Our visitor centres and office lobbies need a wheeled reception robot with a human outline and a touch screen on its chest. It greets people, answers questions and leads them to a room; reception staff look after it.

1. Volume: 60 a year. The maker builds small lots of machines, with its own cutting, machining, welding, printing, painting and electronics benches, and suppliers for castings, mouldings, formed and laminated plastics, springs and gears.
2. Size: 1,600 mm tall, no more than 650 mm wide with the arms hanging, at most 45 kg.
3. It carries our 13.3 inch touch computer in landscape: 305 x 208 mm, VESA 75 with M4 threads, 12 V.
4. The head turns 55° each way and nods 10° each way. Each arm lifts 80° forward within 2.5 s and bends 40° at the elbow. The hands only gesture.
5. It travels at 0.5 m/s or more on indoor floors, over 10 mm sills and 1:12 ramps, and stays put on such a ramp with the power off.
6. It doesn't tip over on a 10° slope, facing any way and in any arm position.
7. It works 8 hours on a charge, from a 24 V supply, drawing 85 W on average.
8. It charges by itself at our dock, whose two contacts lie 70 and 92 mm above the floor and give 29.4 V, 4 A. A cord must work too.
9. A stop button on the robot ends all driven motion, within 0.2 m on a level floor. Nothing restarts by itself.
10. It notices people, furniture and downward steps.
11. Visitors will handle it. No damage from 100 N sideways on a hanging hand, 200 N down on the screen, or 40 N backward on the face.
12. One person can change the battery or a drive wheel without taking the body apart.

**Design reasoning**

**What the lobby asks of it**

The hard cases are balance and handling. A 1.6 m figure on a narrow base gets pushed, leaned on and pulled by the hand. I budget 35 kg. The groups add up to an estimated 39.7 kg (base 21, column and chest 7.5, shells 4.5, screen 1.5, head 1.7, arms 3.5), with the centre of mass about 456 mm up.

**1. Five wheels, with the drive wheels at the sides**

Two 100 mm hub motors stand on the centre line, 444 mm apart. A 75 mm castor leads and two 75 mm omni wheels follow.
- Drive wheels and one castor alone would leave nothing behind a centre of mass that lies over the axle.
- Swivel castors at the back would each sweep a 115 mm circle. Two of them beside a 136 mm battery need 366 mm, but 208 mm behind the axle the round base offers only about 325 mm. Omni wheels need no swivel room.

**2. One sprung swing axle**

Where a 1:12 ramp begins, the drive wheels must drop 192 × 208 / 400 / 12 = 8.3 mm to keep contact. Five rigid wheels would lose drive there, so the axle lets them drop 9 mm and rise 15 mm. Reversing asks 232 × 208 / 440 / 12 = 9.1 mm, so the lower pads must be thinner.

Separate sprung arms would leave the body standing on castor and omni wheels, with tipping edges 47 mm from the centre. I tie both carriers with a cross beam on two pivots. The axle then yields up and down but not in roll, and the nearest edge runs from castor to drive wheel, about 146 mm away.

Two springs of 5.8 N/mm with 11 mm preload give 128 N. With the axle's own weight, about 170 N presses the tyres down.

**3. Wheel torque and brakes**

- Thrust: 2 × 3 N m / 0.05 m = 120 N rated. The ramp takes 39.7 × 9.81 × 0.083 = 32 N.
- Castor at a 10 mm sill: with 113 N on it, 113 × 25.5 / 27.5 = 105 N.
- A drive wheel climbs that sill from rest if friction exceeds 30/40 = 0.75.
- Speed: 115 rpm gives 0.6 m/s.
- Brakes: 2 × 1.5 N m / 0.05 m = 60 N. They hold the ramp, and stop the robot from 0.6 m/s in 0.36 / (2 × 1.5) = 0.12 m.

**4. A steel column inside loose shells**

A load-bearing skin would have to be opened for every repair. A 50 x 50 x 2 mm steel tube carries the chest instead. The 75 N m that can reach its foot before the robot falls stresses it to about 20 MPa, even beside a 25 mm cable hole, and to about 60 at the hole's edge; it yields at 235.

The body skin is 1,138 mm high. At 60 a year I form it from ABS sheet in a front and a back half; injection tools of that length aren't justified. The joint runs down the sides, so both halves leave their moulds. Bonded rails keep the edges flush. At the chest, the shells float 2 mm each way on their screws: 15 K moves about 1,040 mm of ABS by 1.4 mm.

**5. Shoulders**

With the upper arm's mass counted at the elbow, a level arm needs 1.15 × 9.81 × 0.186 + 0.6 × 9.81 × 0.39 = 4.4 N m. The drive gives 5.8 N m rated and 10.4 peak.

Motors in line with the shoulders would need 2 × 110.5 = 221 mm between chest walls that are 214 mm apart, and would block the elbow's cable. So each motor lies below its shoulder and drives a hollow shaft through a 2:1 toothed belt. The belt pulls with 5.8 / 0.0255 = 228 N, but the gearbox bears only 60 N sideways. The small pulley therefore gets its own shaft in two 6801 bearings.

**6. Elbows**

A servo inside the ball gives 1.6 N m; the level forearm needs about 0.6 × 9.81 × 0.2 = 1.2 N m. The sideways pull on a hand acts 279 mm below the joint: 100 × 279 / 45 = 620 N on each of two 6805 bearings, rated about 2,600 N at rest. They sit in a yoke of bar, block and plate, and the servo passes torque only. The shoulder's pair takes 100 × 465 / 33 = 1,410 N each. The arm bar's waist reaches 35,000 / 277 = 126 MPa of 240; its sharp corners have to be worked out.

**7. Neck**

Pan runs through 2:1 spur gears to a hollow spindle, 3 N m rated. For the nod, 1.7 kg at about 110 mm and 15° asks 0.5 N m of 1.6.

**8. The screen as a handrail**

The computer sits on a VESA 75 bracket and a folded steel arm, leaning back 17°. A 200 N load 97 mm before the front plate makes 19.4 N m. Over a 28 mm screw pitch that is about 350 N on each upper M4. The screen's lower edge lies 180 mm forward and the castor touches at 192 mm, so a central load cannot tip the robot. At a lower corner it acts 90 mm outside the tipping edge: 18 of 57 N m.

**9. Energy, stopping and sensing**

- The 24 V, 35 Ah pack holds 840 Wh; nine tenths at 85 W last 8.9 h. It lies low behind the axle and slides out backward.
- The stop button has two contacts. One drops a latch that needs a deliberate start; both cut the drives and let the brakes close.
- A laser scanner looks out of a slot in the base and a depth camera through a dark window. Five sonars, four floor sensors and a pressed-rim bumper cover the near zone.

**10. Cables**

Bundles climb inside the column, through grommets. Leads to arms and head pass 14 mm bores with slack, small plug first. Each wheel lead has an in-line plug near its axle.

**How the pieces are made**

- Formed ABS: body shells, base ring, skirt hatch. Walls 2.5 to 3 mm; 3° draft on the ring.
- Sintered PA12: head, collar, neck sleeve, arms, elbow covers, hip hatch, battery door. Bosses and sockets are built in, and no tools are needed.
- Laser-cut and folded sheet: steel chassis, castor bridge and screen arm; aluminium deck and chest frame.
- Turned: shafts, housings, pins, pillars. Milled: carriers and small blocks.
- Column, foot and cap are welded, then powder coated.
- Bought: wheels, motors, servos, bearings, belts, battery, computers, sensors, controls.

**Order of assembly and service**

1. Bridge, swing axle and pillars on the chassis; then castor, rear wheels and hub motors from below; damper and springs.
2. Deck with column and ring, drawn down onto the springs.
3. Electronics on the deck, then chest frame, shoulder and neck drives.
4. Arms with their shafts and belts; each motor is slid until its belt is taut.
5. Front shell, collar, head, screen.
6. Back shell, hatches, battery, door.

For the battery, four M5 screws free the door. Drive wheels come out from below, with the robot on blocks.

**Check against the brief**

1. Volume: met; no large injection tool is needed. Not costed.
2. Size: met, 1,600 mm tall and 576 mm wide. Mass: met by estimate, 39.7 kg, though over my own budget.
3. Computer: met, 305 x 208 mm in landscape, VESA 75 with M4, 12 V.
4. Movement: met, 65° and 15° for the head, 90° and 45° for the arm. At 45°/s, 80° takes 1.8 s.
5. Speed and ramp: met by calculation, but speed only where the camera sees floor, and reversing onto a ramp only with the thinner lower pads. Sills: to be tested; a dusty floor may not give 0.75 friction from rest. The drive wheels must then grow.
6. Slope: met by calculation at 10°. Facing straight downhill with both arms forward, the rear wheels are then almost unloaded, and if they lift, the axle's 9 mm drop limits the lean to 2.7°; the geometry alone, without the springs' give, allows about 15° in the worst direction.
7. Running time: met by calculation, 8.9 h when new; a pack that has lost over a tenth of its capacity must be replaced.
8. Charging: contact heights met; docking to be tested. Cord: met, by a 30 V, 5 A socket.
9. Stop: 0.12 m plus brake delay, which may last 0.08 / 0.6 = 0.13 s, to be tested. Restart: met by the latch. The shoulders have no brakes, so raised arms sink; how fast has to be worked out, and the joint board must short their motors when its supply is cut.
10. Sensing: to be tested. The floor sensors suffice only at docking speed; before a step, the depth camera must slow the robot. A step that it misses would send the robot over the edge, so the controller holds the drive to docking speed unless the camera sees floor ahead; on dark or shiny floors that may keep it below 0.5 m/s. Floor sensors that look further ahead must close that gap.
11. Handling loads: missed for the hand pull and high on the face, the others to be tested. Arm bearings and column pass by calculation; arm bar, deck, chest frame, screen mount and shells still have to be proven. At 40 N on the face, about 110 mm above the nod axis, the servo takes 4.4 N m and stalls at 4.9; at the eyes, 174 mm up, 7.0 N m overpowers it. The nod needs a slipping clutch, which isn't in the model yet. I expect the castor to lift and the body to lean on its springs, short of falling: 61 N m at the floor, of 390 × 0.188 = 73. The hand pull makes 100 × 0.715 = 71.5 N m at the floor, and 390 × 0.222 = 87 N m tips the robot over a drive wheel. Once that wheel has risen its 15 mm, though, the body leans 5° about the line from castor to near rear wheel, 168 mm away. That shifts the centre of mass by 40 mm and leaves 390 × 0.182 = 71 N m, so the pull may tip the robot.
12. Service: met for the battery, missed for a drive wheel. The wheel comes out with the body closed, but one person needs a jack to raise 39.7 kg onto blocks. Before release, the robot must get a jack and blocks that lock to its chassis, so that it can't topple onto that person; their width and lift have to be worked out.

The main weakness is a hard push. In the worst direction the robot goes over at 57 N m, or 48 N at shoulder height. Pushed straight forward or backward, it begins to lift its rear wheels at 106 × 0.4 = 42 N m, or its castor at 113 × 0.4 = 45 N m, and then leans on its springs. Supports at all four corners, further out than the drive wheels, must go in before release, at the cost of the round, open base. Their place and their height over a sill have to be worked out, then tested with pushes from every side and with the hand pull. The model still lacks these supports, the nod's clutch, the thinner lower pads, the floor sensors that look further ahead, and the jack and blocks that lock to the chassis.

design.py (build123d, millimetres) builds the pieces and their assembly, and ends with product, the parts list, where each made piece names the folder of its shop programs. Its other words: bodies: what moves as one, the first standing still; joins: how the copies of a body hold; joints: a tree, each at 0 in the pose drawn; flexible: thin and springy; stops: copies that meet at the end of a range; loops: pins that close a linkage; couples: gears, screws, belts and cables; rolls: how it runs on the floor; springs: their two ends; cables: drawn only; order: each copy with the way it comes from, and how far; show: about six seconds of the product at work; along: threaded on before the wire is fixed; yearly: how many are made in a year; spec: the ratings, loads, sizes and flows of such a product; drives: what moves each axis; tools: tool points with their payload. Part 1 of 5:

FILE: design.py
"""Wheeled reception robot with a chest screen. It faces -y; its left arm is on +x."""
import math
from functools import cache
from itertools import accumulate, pairwise

from build123d import *


# ---------------------------------------------------------------- skin
# Rows of a skin: height, half width, half depth, then, if needed, centre x, centre y, twist and nose.
BODY = ((127, 270, 270), (147, 270, 270), (165, 269, 269), (192, 263, 263), (230, 248, 248), (274, 222, 222), (316, 185, 185),
        (360, 142, 142), (405, 108, 107), (450, 90, 88), (505, 79, 76), (562, 77, 73), (629, 83, 77), (696, 100, 91),
        (750, 123, 110), (795, 140, 124), (830, 145, 128), (862, 139, 121), (886, 123, 105), (902, 107, 89), (915, 98, 79),
        (932, 97, 76), (968, 104, 77), (1012, 120, 80), (1058, 141, 84), (1094, 163, 87), (1115, 188, 88), (1143, 232, 89),
        (1180, 266, 88), (1212, 246, 85), (1234, 207, 80), (1247, 180, 75), (1264, 146, 69), (1277, 108, 63),
        (1283, 74, 57), (1286, 55, 51), (1294, 48, 48), (1305, 48, 48), (1316, 48, 48))
HEAD = ((1331, 36, 36, 0, 0), (1348, 60, 59, 0, 0), (1374, 81, 79, 0, 1), (1405, 98, 94, 0, 3), (1438, 108, 101, 0, 5),
        (1464, 111, 103, 0, 7, 0, 3), (1492, 111, 102, 0, 8, 0, 2), (1524, 108, 98, 0, 10), (1555, 94, 85, 0, 11),
        (1577, 73, 67, 0, 12), (1592, 44, 41, 0, 12), (1598, 22, 21, 0, 12), (1600, 5, 5, 0, 12))
# The shoulder cap's rows run outward along x: x, half depth, half height, centre y, centre z.
CAP = ((188, 63, 64, 0, 1178), (205, 60, 60, 0, 1181), (225, 58, 58, 0, 1184), (245, 55, 55, 0, 1184), (261, 47, 47, 0, 1184),
       (274, 36, 36, 0, 1183), (284, 20, 20, 0, 1182), (288, 4, 4, 0, 1181))
FOREARM = ((660, 5, 28, 202, -1, 28), (668, 11, 38, 202, 0, 28), (688, 14, 42, 203, 1, 28), (715, 17, 42, 205, 1, 28),
           (742, 21, 37, 210, 1, 26), (768, 24, 31, 215, 1, 20), (800, 27, 31, 217, 0, 12), (845, 31, 34, 220, 0, 5),
           (890, 37, 38, 223, 0), (935, 43, 43, 227, 0), (960, 44, 44, 228, 0), (976, 44, 44, 229, 0))
FINGERS = (((217, -27, 682), 11, (215, -30, 604), 7), ((207, -9, 680), 11, (200, -9, 599), 7),
           ((197, 10, 682), 10, (190, 10, 611), 7), ((187, 29, 700), 10, (182, 33, 636), 6),
           ((210, -14, 742), 20, (195, -94, 676), 8))
SHELL_WALL, HEAD_WALL, ARM_WALL = 3, 2.5, 2.5
SEAM = 0.3
HEM_Z, BODY_TOP, SHOULDER_X = 147, 1285, 186  # both shells end under the collar, and come off with head and arms in place
# Rails behind each side seam are bonded to the front (-1) and the back shell (1) in turn, so that neither edge can step in or out
RAILS, RAIL_T, RAIL_DEEP = {"Skirt": (165, 345, -1), "Flare": (350, 550, 1), "Thigh": (574, 818, -1), "Waist": (842, 960, 1), "Chest": (965, 1105, -1),
                            "Shoulder": (1252, 1279, 1)}, 15, 8
# Above the hem, the shells float 2 each way on their screws, between rubber-faced washers: diameter, fitted and free thickness
FLOAT_D, SHELL_PAD = 7, (12, 2, 2.5)
GLUE_GAP = 0.15
PRINT_PLAY = 0.3  # a side, wherever a sintered piece takes another
WINDOW, WINDOW_R = ((-131, 230), (131, 230), (0, 443)), 21  # corners of the smoked triangle before the depth camera
WINDOW_PLAY = 0.15
WINDOW_LAP, WINDOW_FRAME_T = 10, 2.5  # a frame behind the window laps it and the shell
ARM_WINDOW, ARM_WINDOW_Z = (108, 58), 1155  # the screen arm passes here
SERVICE_OPENING = ((-150, 262), (150, 262), (66, 372), (-66, 372))
CONTROL_OPENING = (118, 40)
OPENING_R = 12
GRILLE, GRILLE_PITCH, GRILLE_SLOTS = (30, 4), 9, 5
HATCH_GAP, HATCH_WALL, HATCH_Y = 0.8, 2.5, 14
SKIRT_HATCH_Z, SKIRT_HATCH_R = (229, 402), 14
SKIRT_HATCH_SCREWS = ((246, 30), (246, 150), (375, 32), (375, 148))  # height, bearing from +x
HIP_HATCH_Z, HIP_HATCH_R = (792, 864), 30
POD, POD_Y, CONTROL_PITCH, CONTROL_D = (128, 48), 135, 40, 22  # flat panel for the stop button
STEM_Z, HIP_Z, RIB_T, RIB_SCREW_X, RIB_BAR, RIB_SPLIT = 562, 830, 10, 14, 12, 0.5
HIP_SCREW_TURN = 46
HEM_TURNS, HEM_BLOCK_R, HEM_BLOCK_W, HEM_SCREW = (210, 330, 30, 150), 203, 40, (213, 11)

# ---------------------------------------------------------------- base
RING_R, RING_Z, SLOT_Z, DECK_Z = 272, 54, 119, 146.5
RING_DRAFT, RING_EDGE = 3, 5  # draft and round edges of the formed ring
SLOT_APEX, SLOT_ANGLE, SLOT_CORNER, RING_FLANGE = 130, 25, 16, 26
RING_SCREWS = [(s * x, y) for s in (1, -1) for x, y in ((50, -87), (232, -6), (179, 179))]
SONAR_D, SONAR_X, SONAR_Z, SONAR_TURN, REAR_SONAR_Z = 14, 140, 131, 35, 100
# The ring's rim is the bumper: pushed in, it squeezes a ribbon switch against the edge of the chassis. Section, and bearings from the front
BUMPER, BUMPER_TURNS = (4, 10), (10, 150)
FRONT_CLIFF, REAR_CLIFF = (110, -222), (42, 252)  # they look at the floor beyond the castor and the rear wheels
# The battery's door laps a notch in the back of the ring, and carries all that docking needs
NOTCH_X, NOTCH_Z, DOOR_LAP, DOOR_WALL, DOOR_PANEL, DOOR_BOSS, DOOR_SEAT = 86, 140, (10, 3), 3, (106, 82), (14, 9.5), 6
STRIP, STRIP_Y, STRIP_Z, STRIP_SCREW_X, RECEIVER_Z, DOOR_SONAR_Z = (90, 10, 3), 276, (70, 92), 32, 109, 128
CHASSIS_R, CHASSIS_Z, PLATE_T, CHASSIS_END = 263.5, 56, 4, 236
CHASSIS_WINDOWS = (((122, -68), (236, -68), (213, -122), (122, -122)), ((152, 68), (236, 68), (205, 135), (152, 190)))  # on each side, for lightness
CHASSIS_TOP, DECK_TOP, DECK_R = CHASSIS_Z + PLATE_T, DECK_Z + PLATE_T, 266
WHEEL_X, WHEEL_D, WHEEL_W, HUB_W, AXLE_D, AXLE_FLAT = 222, 100, 30, 40, 14, 6
AXLE_Z = WHEEL_D / 2
BRAKE_D, AXLE_L, BRAKE_LEVER, BRAKE_LEVER_TURN = 60, 24, (50, 10, 4), 12
# The body stands on the castor and two rear wheels, all fast on the chassis. Both drive wheels trail on one stiff swing axle, so they bear the body
# sideways, and springs press them down with 130 N. The range lets them drop 9 and rise 15
SWING_Y, SWING_Z, SWING_RANGE = -150, 76, (-3.4, 5.7)
CARRIER_X, CARRIER_T, CARRIER_R, CARRIER_BOSS, CARRIER_NOSE, CARRIER_TOP = 167, 20, 4.5, 44, 22, 90
CARRIER_BELLY, CARRIER_TAIL, PAD, PAD_Y = (64, 71), (26, 56), (12, 6), 40  # the tail moves between two rubber pads
AXLE_CAP_T, AXLE_SCREW_Y, AXLE_PINCH = 8, 14, 0.5
PIN_D, PIN_PRESS, PIN_PLAY, PIN_COLLAR, BUSH_D, POST_THREAD = 10, 0.03, 0.04, (16, 1.8), 12, 14
BLOCK, PIVOT_BLOCK_H, REAR_BLOCK_H, BLOCK_SCREW_Y = (20, 40), 26, 30, 12
PIVOT_X = CARRIER_X - CARRIER_T / 2 - PIN_COLLAR[1] - 0.2 - BLOCK[0] / 2
BEAM = (40, 12)
SPRING_D, SPRING_WIRE, SPRING_COILS, SPRING_PRELOAD = 25, 2.5, 6, 11  # 5.8 N/mm
SEAT_D, SEAT_T, SEAT_SPIGOT, SEAT_H = 26, 3, 19, 8.5
SPRING_L = DECK_Z - CARRIER_TOP - 2 * SEAT_T
DAMPER_EYES, DAMPER_PIN, DAMPER_D, DAMPER_ROD, DAMPER_TUBE = (12, 72, 106), (6, 16), 12, 4, (12, 62)  # y and z on the carrier, y of the post
CASTOR_Y, CASTOR_SWEEP, CASTOR_GAP = -212, 57, 90  # as far forward as it can swivel: the tipping edge to each drive wheel holds 57 N m
REAR_Y, REAR_D, REAR_W, REAR_PIN, REAR_HUB, REAR_ROLLERS = 208, 75, 26, (10, 30), 22, 6  # omni wheels need no room to swivel
LEAD_D, LEAD_CLIP, LEAD_CLIP_AT = 6, (10, 1.2, 11), (116, 66)  # a hub motor's lead; its clip's width, band and screw
WELD_NUT = (11, 5, 8)  # DIN 929 M6: across flats, height, hole for its collar
BRIDGE_X, BRIDGE_FOOT, BRIDGE_W, BRIDGE_HOLES = 60, 96, 64, (164, 40)
# The pack lies behind the axle, as a counterweight to the castor's trail. It slides out backward between pillars and posts
BATTERY, BATTERY_Y, BATTERY_SOCKET, BATTERY_LEDGE, BATTERY_PLAY, PAD_SQUEEZE = (136, 210, 76), 102, (30, 20), 18, 1, 1
BACKSTOP, BACKSTOP_T, BACKSTOP_FOOT, BACKSTOP_LIP, BACKSTOP_X, DOOR_WEB_X = 70, 3, 32, 24, 24, 55
PILLAR_D, POST, POST_HOLES = 16, 16, 38
GUIDE_X = BATTERY[0] / 2 + BATTERY_PLAY + POST / 2
PILLARS = [(0, -77), *[(s * x, y) for s in (1, -1) for x, y in ((100, -38), (GUIDE_X, 40))]]
SCANNER_Y, SCANNER_D, SCANNER_BASE, SCANNER_HOLES = -160, 46, (60, 60, 4), (48, 48)
DEPTH_Y, DEPTH_Z, DEPTH_FOOT, DEPTH_HOLES = -120, 300, 32, (36, 45)
# Cased units on the deck: place, case, pitch of their four screws
WHEEL_DRIVER = ((176, 15), (75, 110, 30), (56, 122))
COMPUTER = ((-178, 15), (84, 104, 42), (64, 116))
ROUTER = ((-112, 128), (44, 64, 22), (30, 76))
CONVERTER = ((88, -122), (70, 54, 32), (54, 66))
FUSE_BOX = ((126, 152), (48, 52, 34), (34, 64))
POWER_BOARD, POWER_BOARD_Y, POWER_HOLES = (160, 120), 140, [(x, y) for x in (75, 0, -75) for y in (55, -55)]
POWER_PLUGS = {"battery": (62, 48), "switch": (-12, 50), "stop": (-36, 52), "strips": (24, 53), "socket": (44, 53), "wheels": (51, -54),
               "joints": (-12, -52), "servos": (14, -52), "logic": (-28, 36), "brakes": (-36, -52), "status": (-58, -52)}
BOARD_T, STANDOFF = 1.6, 8
DECK_WAYS = ((119, 10), (-119, 10), (BATTERY_SOCKET[0], 226), (-BATTERY_SOCKET[0], 226))  # cable holes

# ---------------------------------------------------------------- column and chest
COLUMN, COLUMN_WALL, COLUMN_CORNER, FLANGE_T = 50, 2, 4, 6
FOOT, FOOT_HOLES, COLUMN_CAP, CAP_HOLES = 130, 100, (110, 76), (86, 44)
FRAME_Z, FRAME_T, FRAME_X, FRAME_Y, FRAME_W, FRAME_TOP = 1071, 3, 107, 53, 94, 1244
COLUMN_Z = DECK_TOP + FLANGE_T
COLUMN_L = FRAME_Z - FLANGE_T - COLUMN_Z
COLUMN_WAYS, WAY_D, WAY_BORE = ((215, 1), (770, 1), (1020, 1), (1020, -1), (260, 1)), 25, 19  # height, side in y
PANEL_Z, PANEL_SCREW_Y, PANEL_SCREW_Z, PANEL_FLANGE = (1133, 1181), 38, (1142, 1172), 21
TRAY_Z, TRAY_X, TRAY_WAYS, PANEL_WAY_D = (1092, 1204), 97, (28, 1191), 20
JOINT_BOARD, JOINT_BOARD_Z, JOINT_HOLES = (110, 80), 1134, (100, 70)
# The power plugs lie flat at the upper and lower edge, so that their leads need no room under the back shell.
EDGE_PLUGS = {"left motor": (-33, -31), "motor bus": (-13, -25), "right motor": (33, -31),
              "left elbow": (-32, 33), "pan": (-16, 33), "servo bus": (0, 32), "tilt": (16, 33), "right elbow": (32, 33)}
PLUG_PEGS, PEG_D = [(x, y + 2.16) for name, (x, y) in EDGE_PLUGS.items() if y > 0 and name != "servo bus"], 3  # Micro-Fit 3.0 board locks
JOINT_PLUGS = {"left reader": (-45, 22), "right reader": (45, 22), "lights": (-45, 10), "data": (6, 5)}
SPEAKER, SPEAKER_AT, SPEAKER_HOLES = (32, 64, 17), (77, 1140), 76
AMPLIFIER, AMPLIFIER_X, AMPLIFIER_HOLES = (28, 26, 11), 76, 36
SHELL_POST, FRONT_POST, SHELL_POST_L = (77, 1194), (90, 1175), 25
THIN_T = 2  # steel sheet of forks and brackets

# ---------------------------------------------------------------- screen
SCREEN, SCREEN_HUMP, SCREEN_AT, SCREEN_TILT = (305, 208, 11), (210, 140, 22), (0, -150, 1184), 17
SCREEN_RIM, GLASS_T, GLASS_ROOM = 3, 1.5, 1
VESA = 75  # VESA 75, M4
# The screen's sockets with their mouths, and the window that the bracket leaves round their plugs
SOCKETS = {"network": (-14, -29, 12, 11), "joints": (-18, -12, 13, 6), "camera": (2, -12, 13, 6), "sound": (20, -12, 4, 4), "supply": (12, -29, 6, 6)}
SOCKET_WINDOW = (60, 36)
SCREEN_ARM_X, SCREEN_ARM_HOLES, SCREEN_PIVOTS = 48, (74, 28), ((-34, -40), (-8, -40))

# ---------------------------------------------------------------- shoulder
SHOULDER_Z, SHOULDER_RANGE = 1180, (-20, 90)
BEARING_W, HOUSING_END, HOUSING_LIP, SLEEVE, CLIP_T = 7, 5, 2, (27, 6), 1.2
BORE_CLIP = (3.6, 5.5, 1.5)  # DIN 472 37: width, lug, thickness. The lugs leave 28, which sleeve and spindle clear by 0.5 a side
# Housing: outside, length, bearing bore, bearing outside, spigot, screw circle, circlip groove and its width.
SHOULDER_HOUSING = (62, 45, 25, 37, 43, 53, 39, 1.6)  # 6805 bearings, seat 37 H7
NECK_HOUSING = (SHOULDER_HOUSING[0], 63, *SHOULDER_HOUSING[2:])
BEARING = (*SHOULDER_HOUSING[2:4], BEARING_W)  # the same at shoulders, elbows and neck
SHAFT_X, SHAFT_STEP_X, SHAFT_STEP_D, SHAFT_BORE, SHAFT_PLAY = 50, 146, 28, 14, 0.02  # the bore passes a servo lead's plug
ANGLE_RING, CLIP_GROOVE = (36, 8), 23.9  # DIN 471 groove
SHAFT_CLIP_X = FRAME_X - SHOULDER_HOUSING[1] + HOUSING_END - SLEEVE[1] - ANGLE_RING[1]
ARM_FLANGE_D, ARM_FLANGE_T, ARM_PCD, ARM_PILOT_D, ARM_PILOT_L, DOWEL_D = 48, 8, 36, 20, 7, 4
DOWEL_SEAT = 3.98  # 0.01 to 0.03 tight on an m6 pin
KEY, KEY_X = (8, 25, 4, 3.3, 7), 113  # DIN 6885 B: width, length, depth in shaft and hub, height
STOP_T, STOP_R, STOP_W, STOP_HUB, STOP_LEAD, STOP_TURN = 5, 41, 12, 42, 35, 72.5
PULLEY_X, PULLEY_FACE, PULLEY_RIM, PULLEY_HUB = KEY_X + STOP_T, 17, 1.5, 8
BELT_PITCH, BELT_W, BELT_TEETH, SMALL_TEETH, LARGE_TEETH, BELT_CENTRES, BELT_LEAN = 5, 15, 54, 16, 32, 73.9, 16.5  # HTD 5M
MOTOR_PCD, MOTOR_BOSS, MOTOR_PLATE_D, MOTOR_EAR, MOTOR_WINDOW, BELT_TAKE_UP = 28, 22, 46, 29, 35, 2
MOTOR_D, MOTOR_L, MOTOR_SHAFT = 36, (39.5, 57, 14), (8, 20)  # gearbox, can, encoder
# The gearbox bears only 60 N sideways, so the small pulley has a shaft and bearings of its own. Lengths count from the gearbox's face.
DRIVE_BEARING, DRIVE_L, DRIVE_RECESS, DRIVE_LIP, DRIVE_PLAY, DRIVE_LIP_D = (12, 21, 5), 32, 2.7, 4, 0.2, 18  # 6801, seat 21 H7
DRIVE_START, DRIVE_JOURNAL, DRIVE_STEP_D, DRIVE_COLLAR, DRIVE_SCREW_Z = 3.2, 12.01, 14.5, (18, 10, 19), 14  # journals 12 k5
DRIVE_SEAT, DRIVE_FLAT = PULLEY_X - PULLEY_HUB - FRAME_X + FRAME_T + DRIVE_L, 8
DRIVE_END, DRIVE_BORE_L = DRIVE_SEAT + PULLEY_HUB + PULLEY_FACE + PULLEY_RIM, MOTOR_SHAFT[1] + 2 - DRIVE_START
BELT_LAND, BELT_BACK, BELT_TOOTH = 0.57, 1.17, ((0.6, 1.9), (1.3, 1.2), (1.55, 0))  # from the pitch line
READER_HOLES = ((-7, 25), (7, 25))

# ---------------------------------------------------------------- arm
ARM_D, ARM_END, ARM_LEAN, RIM_R = 92, (233, 0, 1017), 2, 4
# The forearm rides on the ball, about its centre. The square ends of the arm would meet at 58 degrees; at the hard stop they leave a finger's gap.
ELBOW_X, ELBOW_Z, BALL_D, ELBOW_RANGE = 230, 994, 87, (0, 45)
SPIGOT_D, LID_Z, LID_T, LID_SCREW_X, BAR_WAIST, ELBOW_WAY = 74, 64, 9, 11, 26, 12
FOREARM_TOP, FOREARM_LEAN, FOREARM_MOUTH = 968.5, 3, 76
SERVO, SERVO_NOSE, SERVO_HOLES, HORN_D, HORN_PCD, HORN_Z = (45, 25, 35), 12, ((22, 8.5), (22, -8.5), (29, 8.5), (29, -8.5)), 20, 14, 21
# A yoke of arm bar, block and plate holds two bearings, which take all of the forearm's load; the servo between them only turns it.
# Heights count from the elbow's axis
YOKE_X, YOKE_R, YOKE_Z, YOKE_HOLES, YOKE_DOWEL_D, YOKE_DOWEL_SEAT = 18, 30, (38, 62), (22, 15), 5, 4.98
BAR_T, BAR_W, ARM_SCREW_Z = 8, 34, (1080, 1102)
BAR_X, FORK_X = ELBOW_X - YOKE_X - BAR_T, YOKE_X + BAR_T + 1
TRUNNION_D, TRUNNION_PILOT, TRUNNION_PCD, HORN_ROOM, DOG_D = 28, (6, 2.5), 17, 21.8, 5.6
CHEEK_T, FORK_NECK, FORK_KNEE, FORK_W, FORK_Z, FORK_SCREW_X, CHEEK_SCREW_PITCH = 3, 18, 40, 25, (-84, -54), 12, 16
FORK_CRANK, FORK_BACK, ELBOW_STOP_R, ELBOW_STOP_L = sum(ELBOW_RANGE) / 2, 21, 25, 12
ELBOW_STOP_TURN = FORK_CRANK + 1 + math.degrees(math.asin((FORK_NECK + DOWEL_D) / 2 / ELBOW_STOP_R))  # a degree beyond each end of the range

# ---------------------------------------------------------------- neck and head
NECK_PLATE_Z, NECK_SCREW, PAN_RANGE = 1225, (28, 1238), 65
MODULE, PINION_TEETH, WHEEL_TEETH, BACKLASH, GEAR_Z, GEAR_W = 1.5, 20, 40, 0.15, 1211, 8
GEAR_CENTRES = MODULE * (PINION_TEETH + WHEEL_TEETH) / 2
NECK_KEY, NECK_KEY_Z = (5, 10, 3, 2.3), 1217  # DIN 6885 A
SPINDLE_Z, SPINDLE_TOP, SPINDLE_FLANGE, SPINDLE_BORE, SPINDLE_HOLES = 1207, 1297, (60, 8), 14, (14, 46)
PAN_PIN_R, PAN_SLOT = 25, (5, 4)
COLLAR_D, COLLAR_Z, COLLAR_EDGE, COLLAR_POST_X, COLLAR_POST_L = 115, (1286, 1303), 11, 37, 50
NECK_D, NECK_FLOOR, NECK_BALL_D, NECK_TOP, HEAD_OPENING = 78, 3, 101, 1359, 100
TILT_Z, TILT_RANGE, HEAD_SEAM_Y = 1360, 15, 6
HEAD_WEB_Y, HEAD_WEB_Z, HEAD_HOLES = -16, (1382, 1476), [(x, z) for x in (-11, 11) for z in (1436, 1466)]
HEAD_WAY_D, HEAD_WAY_Z = 16, 1408
HEAD_BOSSES = [(s * x, z) for s in (1, -1) for x, z in ((68, 1405), (58, 1555))]
EYE_Z, EYE_TURN, EYE_D, EYE_H, EYE_DOME, EYE_TUBE = 1534, 25, 41, 6, 2, 22
PUPIL_D, PUPIL_OFF, PUPIL_TURN = 22, 5, 25
PUPIL_LENS = (PUPIL_D - 0.1, EYE_H - 2.7, 0.6)  # diameter, edge, dome
EAR_AT, EAR_D, EAR_TILT, EAR_LENS, EAR_FLOOR = (119, 5, 1479), 90, 3.5, (84, 3, 4), 18
MOUTH_Z, MOUTH_W, MOUTH_H, MOUTH_Y, PANE_T = 1410, 35, 11, -88, 3  # a smoked pane, through which the camera looks
LIGHT_D, LIGHT_WINDOW, LIGHT_HOLE_R = 46, 38, 18  # all four boards are screwed and plugged from inside the head
CAMERA_Y, CAMERA_Z, CAMERA_HOLES = -63, 1405, ((-13, -13), (13, 13))
MIC_AT, MIC_HOLE_X, MIC_PORT_X = (0, -18, 1580), 30, 16

# ---------------------------------------------------------------- sizes of the swivel castor and the stop button, as sold
CASTOR_D = 75  # wheel diameter
CASTOR_W = 25  # tread width
CASTOR_H = 100  # total height, floor to plate top
CASTOR_PL = 60  # plate length
CASTOR_PW = 60  # plate width
CASTOR_PT = 2.5  # plate thickness
CASTOR_HX = 48  # bolt holes apart, along the plate's length
CASTOR_HY = 48  # bolt holes apart, along its width
CASTOR_HOLE = 6.4  # bolt hole
CASTOR_OFF = 20  # axle behind the swivel axis
CASTOR_HUB = 32  # hub length, between the fork's legs
CASTOR_AXLE = 8  # axle bolt
CASTOR_T = 2.5  # fork sheet thickness
CASTOR_RACE = 46  # diameter of the swivel bearing
CASTOR_RH = 9  # height of the swivel bearing
BUTTON_D = 22  # threaded body in the hole
BUTTON_COLLAR = 29.5  # collar diameter
BUTTON_COLLAR_H = 11  # collar height
BUTTON_HEAD = 40  # mushroom head diameter
BUTTON_HEAD_H = 19  # head height
BUTTON_RISE = 39  # head's top above the panel, without a key
BUTTON_TRAVEL = 5  # travel to the latch
BUTTON_KEY_D = 0  # lock barrel in the head, 0 for twist release
BUTTON_PANEL = 2  # panel thickness that it is drawn for
BUTTON_MAX_PANEL = 5  # thickest panel
BUTTON_NUT = 29  # fixing ring diameter
BUTTON_NUT_H = 6  # fixing ring height
BUTTON_DEEP = 47  # depth behind the panel's front, without solder tabs
BUTTON_BLOCK_W = 10  # width of one contact block
BUTTON_BLOCK_L = 38  # length of the contact blocks
BUTTON_BLOCKS = 2  # contact blocks side by side
BUTTON_SCREW = 5.5  # head of a terminal screw, turned from behind (0: solder tabs)
BUTTON_TERM_W = 0  # solder tab's width (0: screw terminals)
BUTTON_TERM_T = 0  # solder tab's thickness
BUTTON_TERM_L = 0  # solder tab's length
SHOULDER_SCREWS = {6: (5, 9.5, 3.86, 2.4, 10, 4.5), 10: (8, 13, 6.25, 2.8, 16, 7)}  # ISO 7379: thread, its length, neck, its length, head, its height

CLEAR = {3: 3.4, 3.5: 4, 4: 4.5, 5: 5.5, 6: 6.6, 8: 9}
PITCH = {3: 0.5, 4: 0.7, 5: 0.8, 6: 1, 8: 1.25}
INSERT_SEAT = {3: 4, 4: 5}
PILOT = {2.2: 1.7, 2.9: 2.3, 3.5: 2.8}
SUNK_D = 6.72  # ISO 10642 M3
UP, DOWN, LEFT, RIGHT, BACK, FRONT = (0, 0, 1), (0, 0, -1), (1, 0, 0), (-1, 0, 0), (0, 1, 0), (0, -1, 0)
STANDING, HANGING = (Align.CENTER, Align.CENTER, Align.MIN), (Align.CENTER, Align.CENTER, Align.MAX)


# ================================================================ helpers
def aim(at, way, x=None):
    """A place whose z axis points along way."""
    return Location(Plane(at, x_dir=x, z_dir=way))


def grid(across, along, z=0):
    return [Pos(i * across / 2, j * along / 2, z) for i in (1, -1) for j in (1, -1)]


def circle(d, z=0):
    """Four places on a screw circle, on its diagonals."""
    return grid(d / math.sqrt(2), d / math.sqrt(2), z)


def each(outer, inner):
    return [a * b for a in outer for b in inner]


def horn_holes(t):
    """On both horns of a servo, through cheeks of this thickness."""
    return each(BOTH_FACES, circle(HORN_PCD, HORN_Z + t))


def lifted(places, z):
    return each(places, [Pos(0, 0, z)])


def flipped(places, z=0):
    return each(places, [Pos(0, 0, z) * Rot(180, 0, 0)])


def seen_from(frame, places):
    return [frame.inverse() * place for place in places]


def bore(places, d, depth):
    with Locations(*places):
        Cylinder(d / 2, depth, align=HANGING, mode=Mode.SUBTRACT)


def tapped(places, d, depth):
    """Blind threads, drilled three pitches deeper."""
    bore(places, d, depth)
    bore(places, round(d - PITCH[d], 2), depth + 3 * PITCH[d])


def countersunk(places, depth):
    hole, head = CLEAR[3] / 2, SUNK_D / 2
    cutter = turned((0, -depth), (hole, -depth), (hole, hole - head), (head + 2, 2), (0, 2)).transform_geometry(Matrix())  # as a spline it cuts lofts cleanly
    with Locations(*each(places, [Rot(0, 0, 40)])):
        add(cutter, mode=Mode.SUBTRACT)


def slab(x, y, z, mode=Mode.ADD):
    """A block between two values on each axis."""
    with Locations((sum(x) / 2, sum(y) / 2, sum(z) / 2)):
        Box(abs(x[1] - x[0]), abs(y[1] - y[0]), abs(z[1] - z[0]), mode=mode)


def rounded(corners, radius):
    with BuildSketch() as shape:
        Polygon(*corners, align=None)
        fillet(shape.vertices(), radius)
    return shape.sketch


def folded(corners, t):
    """Section of a sheet folded along its middle line, with an inside radius of one thickness."""
    with BuildSketch() as section:
        with BuildLine():
            FilletPolyline(*corners, radius=1.5 * t)
        trace(line_width=t)
    return section.sketch


def channel(inside, high, t):
    """Section of a U that stands on its web: inside is half its inner width."""
    return folded([(-inside - t / 2, high), (-inside - t / 2, t / 2), (inside + t / 2, t / 2), (inside + t / 2, high)], t)


def turned(*corners):
    """A body of revolution about z, from the (radius, z) corners of its section."""
    with BuildPart() as body:
        with BuildSketch(Plane.XZ):
            Polygon(*corners, align=None)
        revolve(axis=Axis.Z)
    return body.part


def tube(outside, inside, length):
    with BuildPart() as part:
        Cylinder(outside / 2, length, align=STANDING)
        Hole(inside / 2)
    return part.part


@cache
def course(rows):
    """The rows in full, the steps between them, and the bends of the fair curve through them."""
    rows = [(*row, 0, 0, 0, 0)[:7] for row in rows]
    steps, bends = [math.dist(p, q) for p, q in pairwise(rows)], [[0] * 7 for _ in rows]
    for k in list(range(1, len(rows) - 1)) * 20:
        h, g = steps[k - 1], steps[k]
        bends[k] = [(6 * ((r - q) / g - (q - p) / h) - h * m - g * n) / (2 * (h + g))
                    for p, q, r, m, n in zip(*rows[k - 1:k + 2], bends[k - 1], bends[k + 1])]
    return rows, steps, bends


def row_at(rows, u):
    rows, steps, bends = course(rows)
    k = min(max(int(u), 0), len(steps) - 1)
    t, h = u - k, steps[k]
    return [p + (q - p) * t - h * h * t * (1 - t) * ((2 - t) * m + (1 + t) * n) / 6
            for p, q, m, n in zip(rows[k], rows[k + 1], bends[k], bends[k + 1])]


def level(rows, z):
    """How far along the rows that height lies."""
    low, high = 0, len(rows) - 1
    for _ in range(30):
        middle = (low + high) / 2
        low, high = (middle, high) if row_at(rows, middle)[0] < z else (low, middle)
    return low


def spot(rows, u, turn):
    """A point of a skin and its outward normal; turn is the bearing from +x."""
    def point(u, turn):
        z, a, b, x, y, twist, nose = row_at(rows, u)
        c, s, w = math.cos(math.radians(turn)), math.sin(math.radians(turn)), math.radians(twist)
        across, along = a * c, b * s - nose * (s < 0) * math.exp(-(a * c / 20) ** 2)
        return Vector(x + across * math.cos(w) - along * math.sin(w), y + across * math.sin(w) + along * math.cos(w), z)
    here = point(u, turn)
    return here, (point(u, turn + 0.01) - here).cross(point(u + 0.001, turn) - here).normalized()


def on_skin(rows, z, turn, inset=0.0):
    at, normal = spot(rows, level(rows, z), turn)
    return aim(at - normal * inset, normal, Vector(UP).cross(normal))


def rings(rows, inset, turns, start=0):
    """Sections of a skin, moved in by inset; the two end ones stay flat."""
    out = [[at - normal * inset for at, normal in (spot(rows, k / 2, turn) for turn in turns)] for k in range(2 * start, 2 * len(rows) - 1)]
    for k in (0, -1):
        z = sum(p.Z for p in out[k]) / len(turns)
        out[k] = [Vector(p.X, p.Y, z) for p in out[k]]
    return out


@cache
def skin(rows, inset=0.0, count=24, first=90, start=0, strakes=1):
    """The solid inside a closed skin. Its faces meet at the bearing first; one that twists needs three."""
    wires, span = [], count // strakes
    for ring in rings(rows, inset, [first + 360 * k / count for k in range(count)], start):
        ring = ring * 2
        way = [(ring[k + 1] - ring[k - 1]) * (2 / 3) - (ring[k + 2] - ring[k - 2]) / 12 for k in range(count + 1)]
        wires.append(Wire([Edge.make_spline(ring[k:k + span + 1], [way[k], way[k + span]], parameters=list(range(span + 1)), scale=False)
                           for k in range(0, count, span)]))
    return Solid.make_loft(wires)


@cache
def body_half(inset, side):
    """The solid inside the body's front (-1) or back (1), reaching a little past the seam."""
    sections = rings(BODY, inset, [side * 11.25 * k for k in range(-2, 19)])
    return Solid.make_loft([Wire([Edge.make_spline(ring, parameters=list(range(len(ring)))), Edge.make_line(ring[-1], ring[0])]) for ring in sections])


def body_panel(side, outer, inner, y, z):
    """The wall between two insets of the body, from y outward and between two heights."""
    with BuildPart() as panel:
        add(body_half(outer, side))
        slab((-300, 300), (side * y, side * 300), z, Mode.INTERSECT)
        add(body_half(inner, side), mode=Mode.SUBTRACT)
    return panel.part


def ring_wall(z):
    return RING_R - (z - RING_Z) * math.tan(math.radians(RING_DRAFT))


# ================================================================ places
HALF_TURNS = [Rot(0, 0, 0), Rot(0, 0, 180)]  # left and right, or front and rear
MIDDLE = Pos(0, 0, 0)
CHASSIS, DECK = Pos(0, 0, CHASSIS_Z), Pos(0, 0, DECK_Z)
CASTOR = Pos(0, CASTOR_Y, CASTOR_H) * Rot(0, 0, -90)
BRIDGE = Pos(0, CASTOR_Y, CHASSIS_TOP)
REAR_BLOCKS = [Pos(s * GUIDE_X, REAR_Y, CHASSIS_Z - REAR_BLOCK_H) * turn for s, turn in zip((1, -1), HALF_TURNS)]
REAR_AXLE = aim((BLOCK[0] / 2, 0, REAR_D / 2 - CHASSIS_Z + REAR_BLOCK_H), LEFT, DOWN)
REAR_WHEELS = lifted(each(REAR_BLOCKS, [REAR_AXLE]), REAR_PIN[1] / 2)
BLOCK_HOLES = [Pos(0, s * BLOCK_SCREW_Y) for s in (1, -1)]
WHEELS = each(HALF_TURNS, [aim((WHEEL_X, 0, AXLE_Z), LEFT, BACK)])
CARRIERS = [Pos(s * CARRIER_X, 0, AXLE_Z) for s in (1, -1)]
AXLE_CAPS = lifted(CARRIERS, -AXLE_FLAT - AXLE_CAP_T)
AXLE_CAP_HOLES = [Pos(0, s * AXLE_SCREW_Y) for s in (1, -1)]
PIVOT_BLOCKS = [Pos(s * PIVOT_X, SWING_Y, CHASSIS_TOP) for s in (1, -1)]
PINS = [aim((s * (PIVOT_X + BLOCK[0] / 2), SWING_Y, SWING_Z), (s, 0, 0)) for s in (1, -1)]  # on the block's outer face
BEAM_SEAT = Pos(0, SWING_Y, CARRIER_TOP)
SPRING_SEATS = lifted(CARRIERS, CARRIER_TOP - AXLE_Z) + flipped(CARRIERS, DECK_Z - AXLE_Z)
DOOR_POSTS = [Pos(s * GUIDE_X, REAR_Y + BLOCK_SCREW_Y, CHASSIS_TOP) for s in (1, -1)]
DAMPER_POST = Pos(CARRIER_X - CARRIER_T / 2 - DAMPER_PIN[1] - POST / 2, DAMPER_EYES[2], CHASSIS_TOP) * Rot(0, 0, -90)
POST_MOUTHS = [aim((0, POST / 2, (DECK_Z - CHASSIS_TOP + s * POST_HOLES) / 2), BACK) for s in (1, -1)]
DAMPER_PINS = [aim((CARRIER_X - CARRIER_T / 2, *DAMPER_EYES[:2]), RIGHT), DAMPER_POST * POST_MOUTHS[0]]
DAMPER_FOOT, DAMPER_TOP = (pin.position for pin in lifted(DAMPER_PINS, DAMPER_PIN[1] / 2))
DAMPER, DAMPER_L = aim(DAMPER_TOP, DAMPER_FOOT - DAMPER_TOP, LEFT), (DAMPER_FOOT - DAMPER_TOP).length
UPRIGHTS = [Pos(*at, CHASSIS_TOP) for at in PILLARS] + [DAMPER_POST] + DOOR_POSTS
PACK = Pos(0, BATTERY_Y, CHASSIS_TOP)
PACK_END = BATTERY[1] / 2 + PAD[1] - PAD_SQUEEZE  # from its middle to the seats of its pads
BACKSTOP_SEAT = PACK * Pos(0, -PACK_END)
# Pads stick to z = 0: on chassis and deck for the carriers, on backstop and door for the pack.
SWING_PADS = [aim((s * CARRIER_X, PAD_Y, z), way) for z, way in ((CHASSIS_TOP, DOWN), (DECK_Z, UP)) for s in (1, -1)]
PACK_PADS = [PACK * aim((s * x, end * PACK_END, BATTERY[2] / 2), (0, end, 0)) for end, x in ((-1, BACKSTOP_X), (1, DOOR_WEB_X)) for s in (1, -1)]
LEAD_CLIPS = [Pos(s * LEAD_CLIP_AT[0], LEAD_CLIP_AT[1], CHASSIS_TOP) * turn for s, turn in zip((1, -1), HALF_TURNS[::-1])]
HEM_BLOCKS = [Pos(0, 0, DECK_TOP) * Rot(0, 0, turn) for turn in HEM_TURNS]
HEM_HOLES = [Pos(HEM_SCREW[0], s * HEM_SCREW[1], RIB_T) for s in (1, -1)]
SLOT_WALL = Pos(0, -SLOT_APEX, RING_Z) * Rot(0, 0, SLOT_ANGLE) * Rot(90 - RING_DRAFT, 0, 0)
SLOT_SONAR = SLOT_WALL * Pos(SONAR_X, SONAR_Z - RING_Z, 0)
REAR_SONAR = Rot(0, 0, 180 - SONAR_TURN) * Pos(0, -ring_wall(REAR_SONAR_Z), REAR_SONAR_Z) * Rot(90 - RING_DRAFT, 0, 0)
SONARS = [aim((s * p.position.X, p.position.Y, p.position.Z), (s * n.X, n.Y, n.Z))
          for p in (SLOT_SONAR, REAR_SONAR) for n in [Plane(p).z_dir] for s in (1, -1)]
DOOR_SENSORS = [aim((0, STRIP_Y, z), BACK, LEFT) for z in (DOOR_SONAR_Z, RECEIVER_Z)]
CLIFF_SENSORS = [aim((s * x, y, CHASSIS_Z), DOWN, LEFT) for x, y in (FRONT_CLIFF, REAR_CLIFF) for s in (1, -1)]
BUMPERS = [Rot(0, 0, s * sum(BUMPER_TURNS) / 2 - 90) for s in (1, -1)]
STRIP_HOLES = [aim((s * STRIP_SCREW_X, STRIP_Y - DOOR_WALL, z), FRONT) for z in STRIP_Z for s in (1, -1)]
CASES = {"Wheel driver": [WHEEL_DRIVER], "Navigation computer": [COMPUTER], "Router": [ROUTER],
         "Converter": [CONVERTER, ((-CONVERTER[0][0], CONVERTER[0][1]), *CONVERTER[1:])], "Fuse box": [FUSE_BOX]}
CASE_HOLES = [Pos(*at, DECK_TOP) * hole for units in CASES.values() for at, _, pitch in units for hole in grid(*pitch)]
SCANNER = Pos(0, SCANNER_Y, DECK_TOP)
DEPTH_HOLES_FOOT = [Pos(s * DEPTH_HOLES[0] / 2, DEPTH_Y + DEPTH_FOOT - 10, DECK_TOP) for s in (1, -1)]
RING_RELIEFS = [CASE_HOLES[k] for k in (3, 5, 14, 16)] + DEPTH_HOLES_FOOT  # screws whose tips lie over the ring's flange
DECK_GROMMETS = [Pos(*at, DECK_TOP) for at in DECK_WAYS]
POWER_POSTS = [Pos(x, POWER_BOARD_Y + y, DECK_TOP) for x, y in POWER_HOLES]
GROMMETS = [aim((0, s * COLUMN / 2, z), (0, s, 0)) for z, s in COLUMN_WAYS]

SHOULDERS = each(HALF_TURNS, [aim((FRAME_X, 0, SHOULDER_Z), LEFT, BACK)])  # z outward, y up, on the wall's inner face
MOTORS = each(SHOULDERS, [Rot(0, 0, BELT_LEAN + 90) * Pos(-BELT_CENTRES, 0, -FRAME_T)])  # x toward the shoulder
MOTOR_EARS = [Pos(MOTOR_EAR, 0), Pos(0, MOTOR_EAR)]
DRIVES = lifted(MOTORS, -DRIVE_L)
MOTOR_PULLEYS = lifted(DRIVES, DRIVE_SEAT)
STOPS = each(SHOULDERS, [Rot(0, 0, s * STOP_TURN) * Pos(0, STOP_R, FRAME_T) for s in (1, -1)])
ANGLE_RINGS = lifted(SHOULDERS, SHAFT_CLIP_X - FRAME_X)
ANGLE_RING_HOLE = Rot(0, 0, 35) * aim((ANGLE_RING[0] / 2, 0, ANGLE_RING[1] / 2), LEFT)
DRIVE_HOLE = aim((DRIVE_COLLAR[0] / 2, 0, DRIVE_SCREW_Z), LEFT)
PULLEY_HOLES = [aim(Vector(way) * 8.5 + Vector(0, 0, PULLEY_HUB / 2), way) for way in (RIGHT, FRONT)]
STOP_ARMS = [aim((s * (KEY_X + STOP_T / 2), 0, SHOULDER_Z), LEFT, BACK) for s in (1, -1)]
BARS = lifted(SHOULDERS, BAR_X + BAR_T / 2 - FRAME_X)
BALLS = [Pos(s * ELBOW_X, 0, ELBOW_Z) for s in (1, -1)]
ELBOWS = [aim((s * ELBOW_X, 0, ELBOW_Z), LEFT, BACK) for s in (1, -1)]
YOKES = each(HALF_TURNS, ELBOWS[:1])  # z outward, y up
BOTH_FACES = [MIDDLE, Rot(180, 0, 0)]
YOKE_SIDES = each(YOKES, [Rot(0, 180, 0), MIDDLE])  # the arm bar's and the plate's, of each arm; z points away from the servo
YOKE_SCREWS = each([Pos(0, sum(YOKE_Z) / 2)], grid(*YOKE_HOLES))
YOKE_DOWELS = [Pos(s * YOKE_HOLES[0] / 2, sum(YOKE_Z) / 2) for s in (1, -1)]
ELBOW_STOPS = [Rot(0, 0, s * ELBOW_STOP_TURN) * Pos(0, -ELBOW_STOP_R) for s in (1, -1)]
TRUNNION_HOLES = each([Rot(0, 0, 45)], circle(TRUNNION_PCD))
DOGS = circle(HORN_PCD)[::3]
NECK = aim((0, 0, NECK_PLATE_Z), DOWN, LEFT)
PAN_SERVO = aim((0, GEAR_CENTRES, NECK_PLATE_Z + SERVO[2] / 2), DOWN, LEFT)
TILT_AXIS = aim((0, 0, TILT_Z), LEFT, BACK)
TILT_SERVO = TILT_AXIS * Rot(0, 0, -90)
COLLAR_POSTS = [Pos(s * COLLAR_POST_X, 0, NECK_PLATE_Z) for s in (1, -1)]
PANEL_HOLES = [aim((s * (FRAME_X + FRAME_T), y, z), (s, 0, 0)) for y in (-PANEL_SCREW_Y, PANEL_SCREW_Y) for s in (1, -1) for z in PANEL_SCREW_Z]
NECK_PLATE_HOLES = [aim((s * (FRAME_X + FRAME_T), t * NECK_SCREW[0], NECK_SCREW[1]), (s, 0, 0)) for s in (1, -1) for t in (1, -1)]
JOINT_BOARD_SEAT = aim((0, FRAME_Y, JOINT_BOARD_Z), BACK, RIGHT)
SPEAKERS = [aim((s * SPEAKER_AT[0], FRAME_Y, SPEAKER_AT[1]), BACK, RIGHT) for s in (1, -1)]
SPEAKER_SCREWS = each(SPEAKERS, [Pos(0, s * SPEAKER_HOLES / 2) for s in (1, -1)])
SHELL_POSTS = [aim((s * x, side * FRAME_Y, z), (0, side, 0)) for side, (x, z) in ((-1, FRONT_POST), (1, SHELL_POST)) for s in (1, -1)]
AMPLIFIER_SEAT = aim((AMPLIFIER_X, -FRAME_Y, sum(PANEL_Z) / 2), FRONT, LEFT)
AMPLIFIER_SCREWS = [AMPLIFIER_SEAT * Pos(0, s * AMPLIFIER_HOLES / 2) for s in (1, -1)]
SCREEN_ARM_SEAT = aim((0, -FRAME_Y, sum(PANEL_Z) / 2), FRONT, LEFT)
SCREEN_PLACE = Pos(SCREEN_AT) * Rot(90 - SCREEN_TILT, 0, 0)
PIVOT_HOLES = [aim((s * (SCREEN_ARM_X + THIN_T), y, z), (s, 0, 0)) for s in (1, -1) for y, z in SCREEN_PIVOTS]

COLUMN_SEAT = Pos(0, 0, COLUMN_Z)
STEM_RIBS = [Pos(0, 0, STEM_Z) * turn for turn in HALF_TURNS[::-1]]  # front, rear
HIP_RIBS = [Pos(0, 0, HIP_Z) * turn for turn in HALF_TURNS[::-1]]
RIB_HOLES = [aim((s * RIB_SCREW_X, COLUMN / 2 + RIB_BAR, 0), BACK) for s in (1, -1)]


def level_spot(z, turn):
    """A level screw's place on the body."""
    at, normal = spot(BODY, level(BODY, z), turn)
    return aim(at, (normal.X, normal.Y, 0))


STEM_SPOT = level_spot(STEM_Z, 90)
HIP_SPOTS = [level_spot(HIP_Z, 90 + s * HIP_SCREW_TURN) for s in (-1, 1)]
HEM_SPOTS = [level_spot(DECK_TOP + RIB_T / 2, turn) for turn in HEM_TURNS[2:]]
FLOATING = [*lifted(SHELL_POSTS, SHELL_POST_L + SHELL_PAD[1] + SHELL_WALL), STEM_SPOT]  # on the outside of the shells: two in front, three behind
SKIRT_SPOTS = [on_skin(BODY, z, turn) for z, turn in SKIRT_HATCH_SCREWS]
HATCH_FACE = Pos(0, 0, HATCH_GAP + HATCH_WALL)
CONTROLS = [aim((k * CONTROL_PITCH, POD_Y, HIP_Z), BACK, RIGHT) for k in (0, -1, 1)]
BUTTON = [CONTROLS[0] * Rot(0, 0, 90)]

EYES = [on_skin(HEAD, EYE_Z, -90 + s * EYE_TURN) for s in (1, -1)]
EYE_RINGS = [eye * Rot(0, 0, -s * PUPIL_TURN) for eye, s in zip(EYES, (1, -1))]
EARS = [aim((s * EAR_AT[0], *EAR_AT[1:]), (s * math.cos(math.radians(EAR_TILT)), 0, -math.sin(math.radians(EAR_TILT))), BACK) for s in (1, -1)]
LIGHT_HOLES = [Pos(s * LIGHT_HOLE_R, 0) for s in (1, -1)]
LIGHTS = lifted(EYES, -EYE_TUBE - BOARD_T) + lifted(EARS, -EAR_FLOOR - 3 - BOARD_T)
MOUTH = aim((0, MOUTH_Y, MOUTH_Z), FRONT, LEFT)
CAMERA = aim((0, CAMERA_Y, CAMERA_Z), BACK, LEFT)
MIC = aim(MIC_AT, DOWN, LEFT)
LIGHT_POSTS = flipped(each(LIGHTS, LIGHT_HOLES), BOARD_T)
SENSOR_POSTS = [CAMERA * Pos(*at) for at in CAMERA_HOLES] + [MIC * Pos(s * MIC_HOLE_X, 0) for s in (1, -1)]
HEAD_POSTS = [aim((x, HEAD_WEB_Y, z), BACK) for x, z in HEAD_HOLES]
HEAD_GROMMET = aim((0, HEAD_WEB_Y, HEAD_WAY_Z), FRONT)
SKULL_SCREWS = [aim((x, HEAD_SEAM_Y + 5, z), BACK) for x, z in HEAD_BOSSES]

FRAME = Pos(0, 0, FRAME_Z)
PLATE_SEATS = [SCREEN_ARM_SEAT * Rot(0, 180, 0), aim((0, FRAME_Y, sum(PANEL_Z) / 2), FRONT, LEFT)]  # front plate, rear tray
PANEL_GROMMETS = [SCREEN_ARM_SEAT] + [aim((s * TRAY_WAYS[0], FRAME_Y, TRAY_WAYS[1]), BACK) for s in (1, 0, -1)]
NECK_PLATE = Pos(0, 0, NECK_PLATE_Z - FRAME_T)
FLANGES = lifted(SHOULDERS, BAR_X - FRAME_X)  # on the inner face of the arm bar
DOWEL = Pos(0, -ARM_PCD / 2)
SHAFT_KEY = aim((0, SHOULDER_HOUSING[2] / 2 - KEY[2], KEY_X + KEY[1] / 2 - BAR_X), BACK, UP)
SPINDLE_KEY = aim((0, NECK_HOUSING[2] / 2 - NECK_KEY[2], NECK_KEY_Z - SPINDLE_TOP), BACK, UP)
SPINDLE, PINION = Pos(0, 0, SPINDLE_TOP), Pos(0, GEAR_CENTRES, GEAR_Z) * Rot(0, 0, 180 / PINION_TEETH)
CHEEKS = [elbow * Pos(0, 0, s * side * (FORK_X + CHEEK_T / 2)) for elbow, s in zip(ELBOWS, (1, -1)) for side in (-1, 1)]
SERVOS = each(YOKE_SIDES[::2], [Pos(0, 0, YOKE_X - SERVO[2] / 2) * Rot(0, 0, 90)]) + [PAN_SERVO, TILT_SERVO]  # an elbow's horn faces the arm bar
SERVO_FEET = [Pos(*at, SERVO[2] / 2) for at in SERVO_HOLES]
TRUNNIONS = each(YOKE_SIDES, [Rot(0, 0, 90)])
FORK_BLOCKS = lifted(BALLS, sum(FORK_Z) / 2)

CHEEK_HOLES = [aim((s * FORK_X, 0, k * CHEEK_SCREW_PITCH / 2), (s, 0, 0)) for s in (1, -1) for k in (1, -1)]
FORK_HOLES = [aim((s * FORK_SCREW_X, FORK_W / 2, 0), BACK) for s in (1, -1)]
ARM_SCREWS = [aim((BAR_X - 8, 0, z), RIGHT) for z in ARM_SCREW_Z]
FORK_SCREWS = lifted(each(FORK_BLOCKS, FORK_HOLES), 8)
COVERS = each(BALLS, HALF_TURNS)
TILT_BRACKET = Pos(0, 0, SPINDLE_TOP + NECK_FLOOR)
PAN_PIN = Pos(PAN_PIN_R, 0, SPINDLE_TOP - SPINDLE_FLANGE[1] - PAN_SLOT[1])
DEPTH_BRACKET = Pos(0, DEPTH_Y, DECK_TOP)
DEPTH_CAMERA = aim((0, DEPTH_Y - THIN_T, DEPTH_Z), FRONT, LEFT)
VESA_SEAT = SCREEN_PLACE * Pos(0, 0, -SCREEN_HUMP[2]) * Rot(0, 180, 0)
JOINT_POSTS = each([JOINT_BOARD_SEAT], grid(*JOINT_HOLES))
BOARD_SEATS = POWER_POSTS + JOINT_POSTS
CLINCH_SEATS = flipped(PANEL_HOLES + NECK_PLATE_HOLES, -2 * FRAME_T) + flipped(each([SCREEN_ARM_SEAT], grid(*SCREEN_ARM_HOLES)), -FRAME_T)
CLINCH_D = 5.4

# Standard fasteners by their job, with their places. Screws without a lock nut get medium thread locker where they go into metal
FASTENERS = {
    "Castor bolt": ("ISO7380 M6x14", flipped(each([CASTOR], grid(CASTOR_HX, CASTOR_HY)), -CASTOR_PT)),
    "Bridge bolt": ("ISO7380 M6x16", flipped(each([BRIDGE], grid(*BRIDGE_HOLES)), -PLATE_T)),
    "Bridge nut": ("ISO7040 M6", each([BRIDGE], grid(*BRIDGE_HOLES, PLATE_T))),
    "Rear block bolt": ("ISO7380 M6x45", flipped(each(REAR_BLOCKS, BLOCK_HOLES))),
    "Rear block nut": ("ISO7040 M6", each(DOOR_POSTS, [Pos(0, -2 * BLOCK_SCREW_Y)])),
    "Beam screw": ("ISO7380 M6x25", lifted(each(CARRIERS, [Pos(0, SWING_Y) * hole for hole in BLOCK_HOLES]), CARRIER_TOP - AXLE_Z + BEAM[1])),
    "Seat screw": ("ISO7380 M4x12", lifted(SPRING_SEATS, SEAT_H)),
    "Axle screw": ("ISO4762 M6x20", flipped(each(AXLE_CAPS, AXLE_CAP_HOLES))),
    "Pillar screw": ("ISO7380 M6x16", flipped(UPRIGHTS[:-2] + each(PIVOT_BLOCKS, BLOCK_HOLES), -PLATE_T)),
    "Deck screw": ("ISO7380 M6x16", lifted(UPRIGHTS, DECK_TOP - CHASSIS_TOP)),
    "Backstop screw": ("ISO7380 M4x8", [BACKSTOP_SEAT * Pos(s * BACKSTOP_X, 12 - BACKSTOP_FOOT, BACKSTOP_T) for s in (1, -1)]),
    "Door screw": ("ISO4762 M5x16", lifted(each(DOOR_POSTS, POST_MOUTHS), DOOR_SEAT)),
    "Clip screw": ("ISO7380 M4x8", each(LEAD_CLIPS, [Pos(LEAD_CLIP[2], 0, 2 * LEAD_CLIP[1])])),
    "Ring screw": ("ISO7380 M4x8", flipped([Pos(*at, DECK_Z - SHELL_WALL) for at in RING_SCREWS])),
    "Strip screw": ("ISO7380 M3x6", STRIP_HOLES),
    "Foot bolt": ("ISO7380 M8x25", flipped(grid(FOOT_HOLES, FOOT_HOLES, DECK_Z - 1.6))),
    "Foot washer": ("ISO7089 M8", flipped(grid(FOOT_HOLES, FOOT_HOLES, DECK_Z))),
    "Foot nut": ("ISO7040 M8", grid(FOOT_HOLES, FOOT_HOLES, COLUMN_Z)),
    "Case screw": ("ISO7380 M4x6", lifted(CASE_HOLES + DEPTH_HOLES_FOOT, THIN_T)),
    "Scanner screw": ("ISO7380 M3x8", each([SCANNER], grid(*SCANNER_HOLES, SCANNER_BASE[2]))),
    "Depth camera screw": ("ISO7380 M3x6", flipped([DEPTH_CAMERA * Pos(s * DEPTH_HOLES[1] / 2, 0) for s in (1, -1)], -THIN_T)),
    "Board screw": ("ISO7380 M3x6", lifted(BOARD_SEATS, STANDOFF + BOARD_T)),
    "Hem screw": ("ISO7380 M4x14", each(HEM_BLOCKS, HEM_HOLES)),
    "Frame screw": ("ISO4762 M6x10", grid(*CAP_HOLES, FRAME_Z + FRAME_T)),
    "Panel screw": ("ISO7380 M4x10", PANEL_HOLES + NECK_PLATE_HOLES),
    "Clinch nut": ("CLINCH M4", CLINCH_SEATS),
    "Screen arm screw": ("ISO7380 M4x8", each([SCREEN_ARM_SEAT], grid(*SCREEN_ARM_HOLES, THIN_T))),
    "Pivot screw": ("ISO4762 M4x8", each([SCREEN_PLACE], PIVOT_HOLES)),
    "Pivot nut": ("CLINCH M4", flipped(each([SCREEN_PLACE], PIVOT_HOLES), -2 * THIN_T - 0.1)),
    "VESA screw": ("ISO7380 M4x8", each([VESA_SEAT], grid(VESA, VESA, THIN_T))),
    "Audio screw": ("ISO7380 M3x6", lifted(SPEAKER_SCREWS + AMPLIFIER_SCREWS, THIN_T)),
    "Housing screw": ("ISO7380 M4x12", each(SHOULDERS, circle(SHOULDER_HOUSING[5], FRAME_T)) + each([NECK], circle(NECK_HOUSING[5], FRAME_T))),
    "Motor screw": ("ISO4762 M3x40", each(MOTORS, circle(MOTOR_PCD, FRAME_T))),
    "Tension screw": ("ISO4762 M4x8", lifted(each(MOTORS, MOTOR_EARS), 2 * FRAME_T)),
    "Tension nut": ("CLINCH M4", flipped(each(MOTORS, MOTOR_EARS))),
    "Coupling screw": ("ISO4026 M4x5", lifted(each(DRIVES, [DRIVE_HOLE]), -1)),
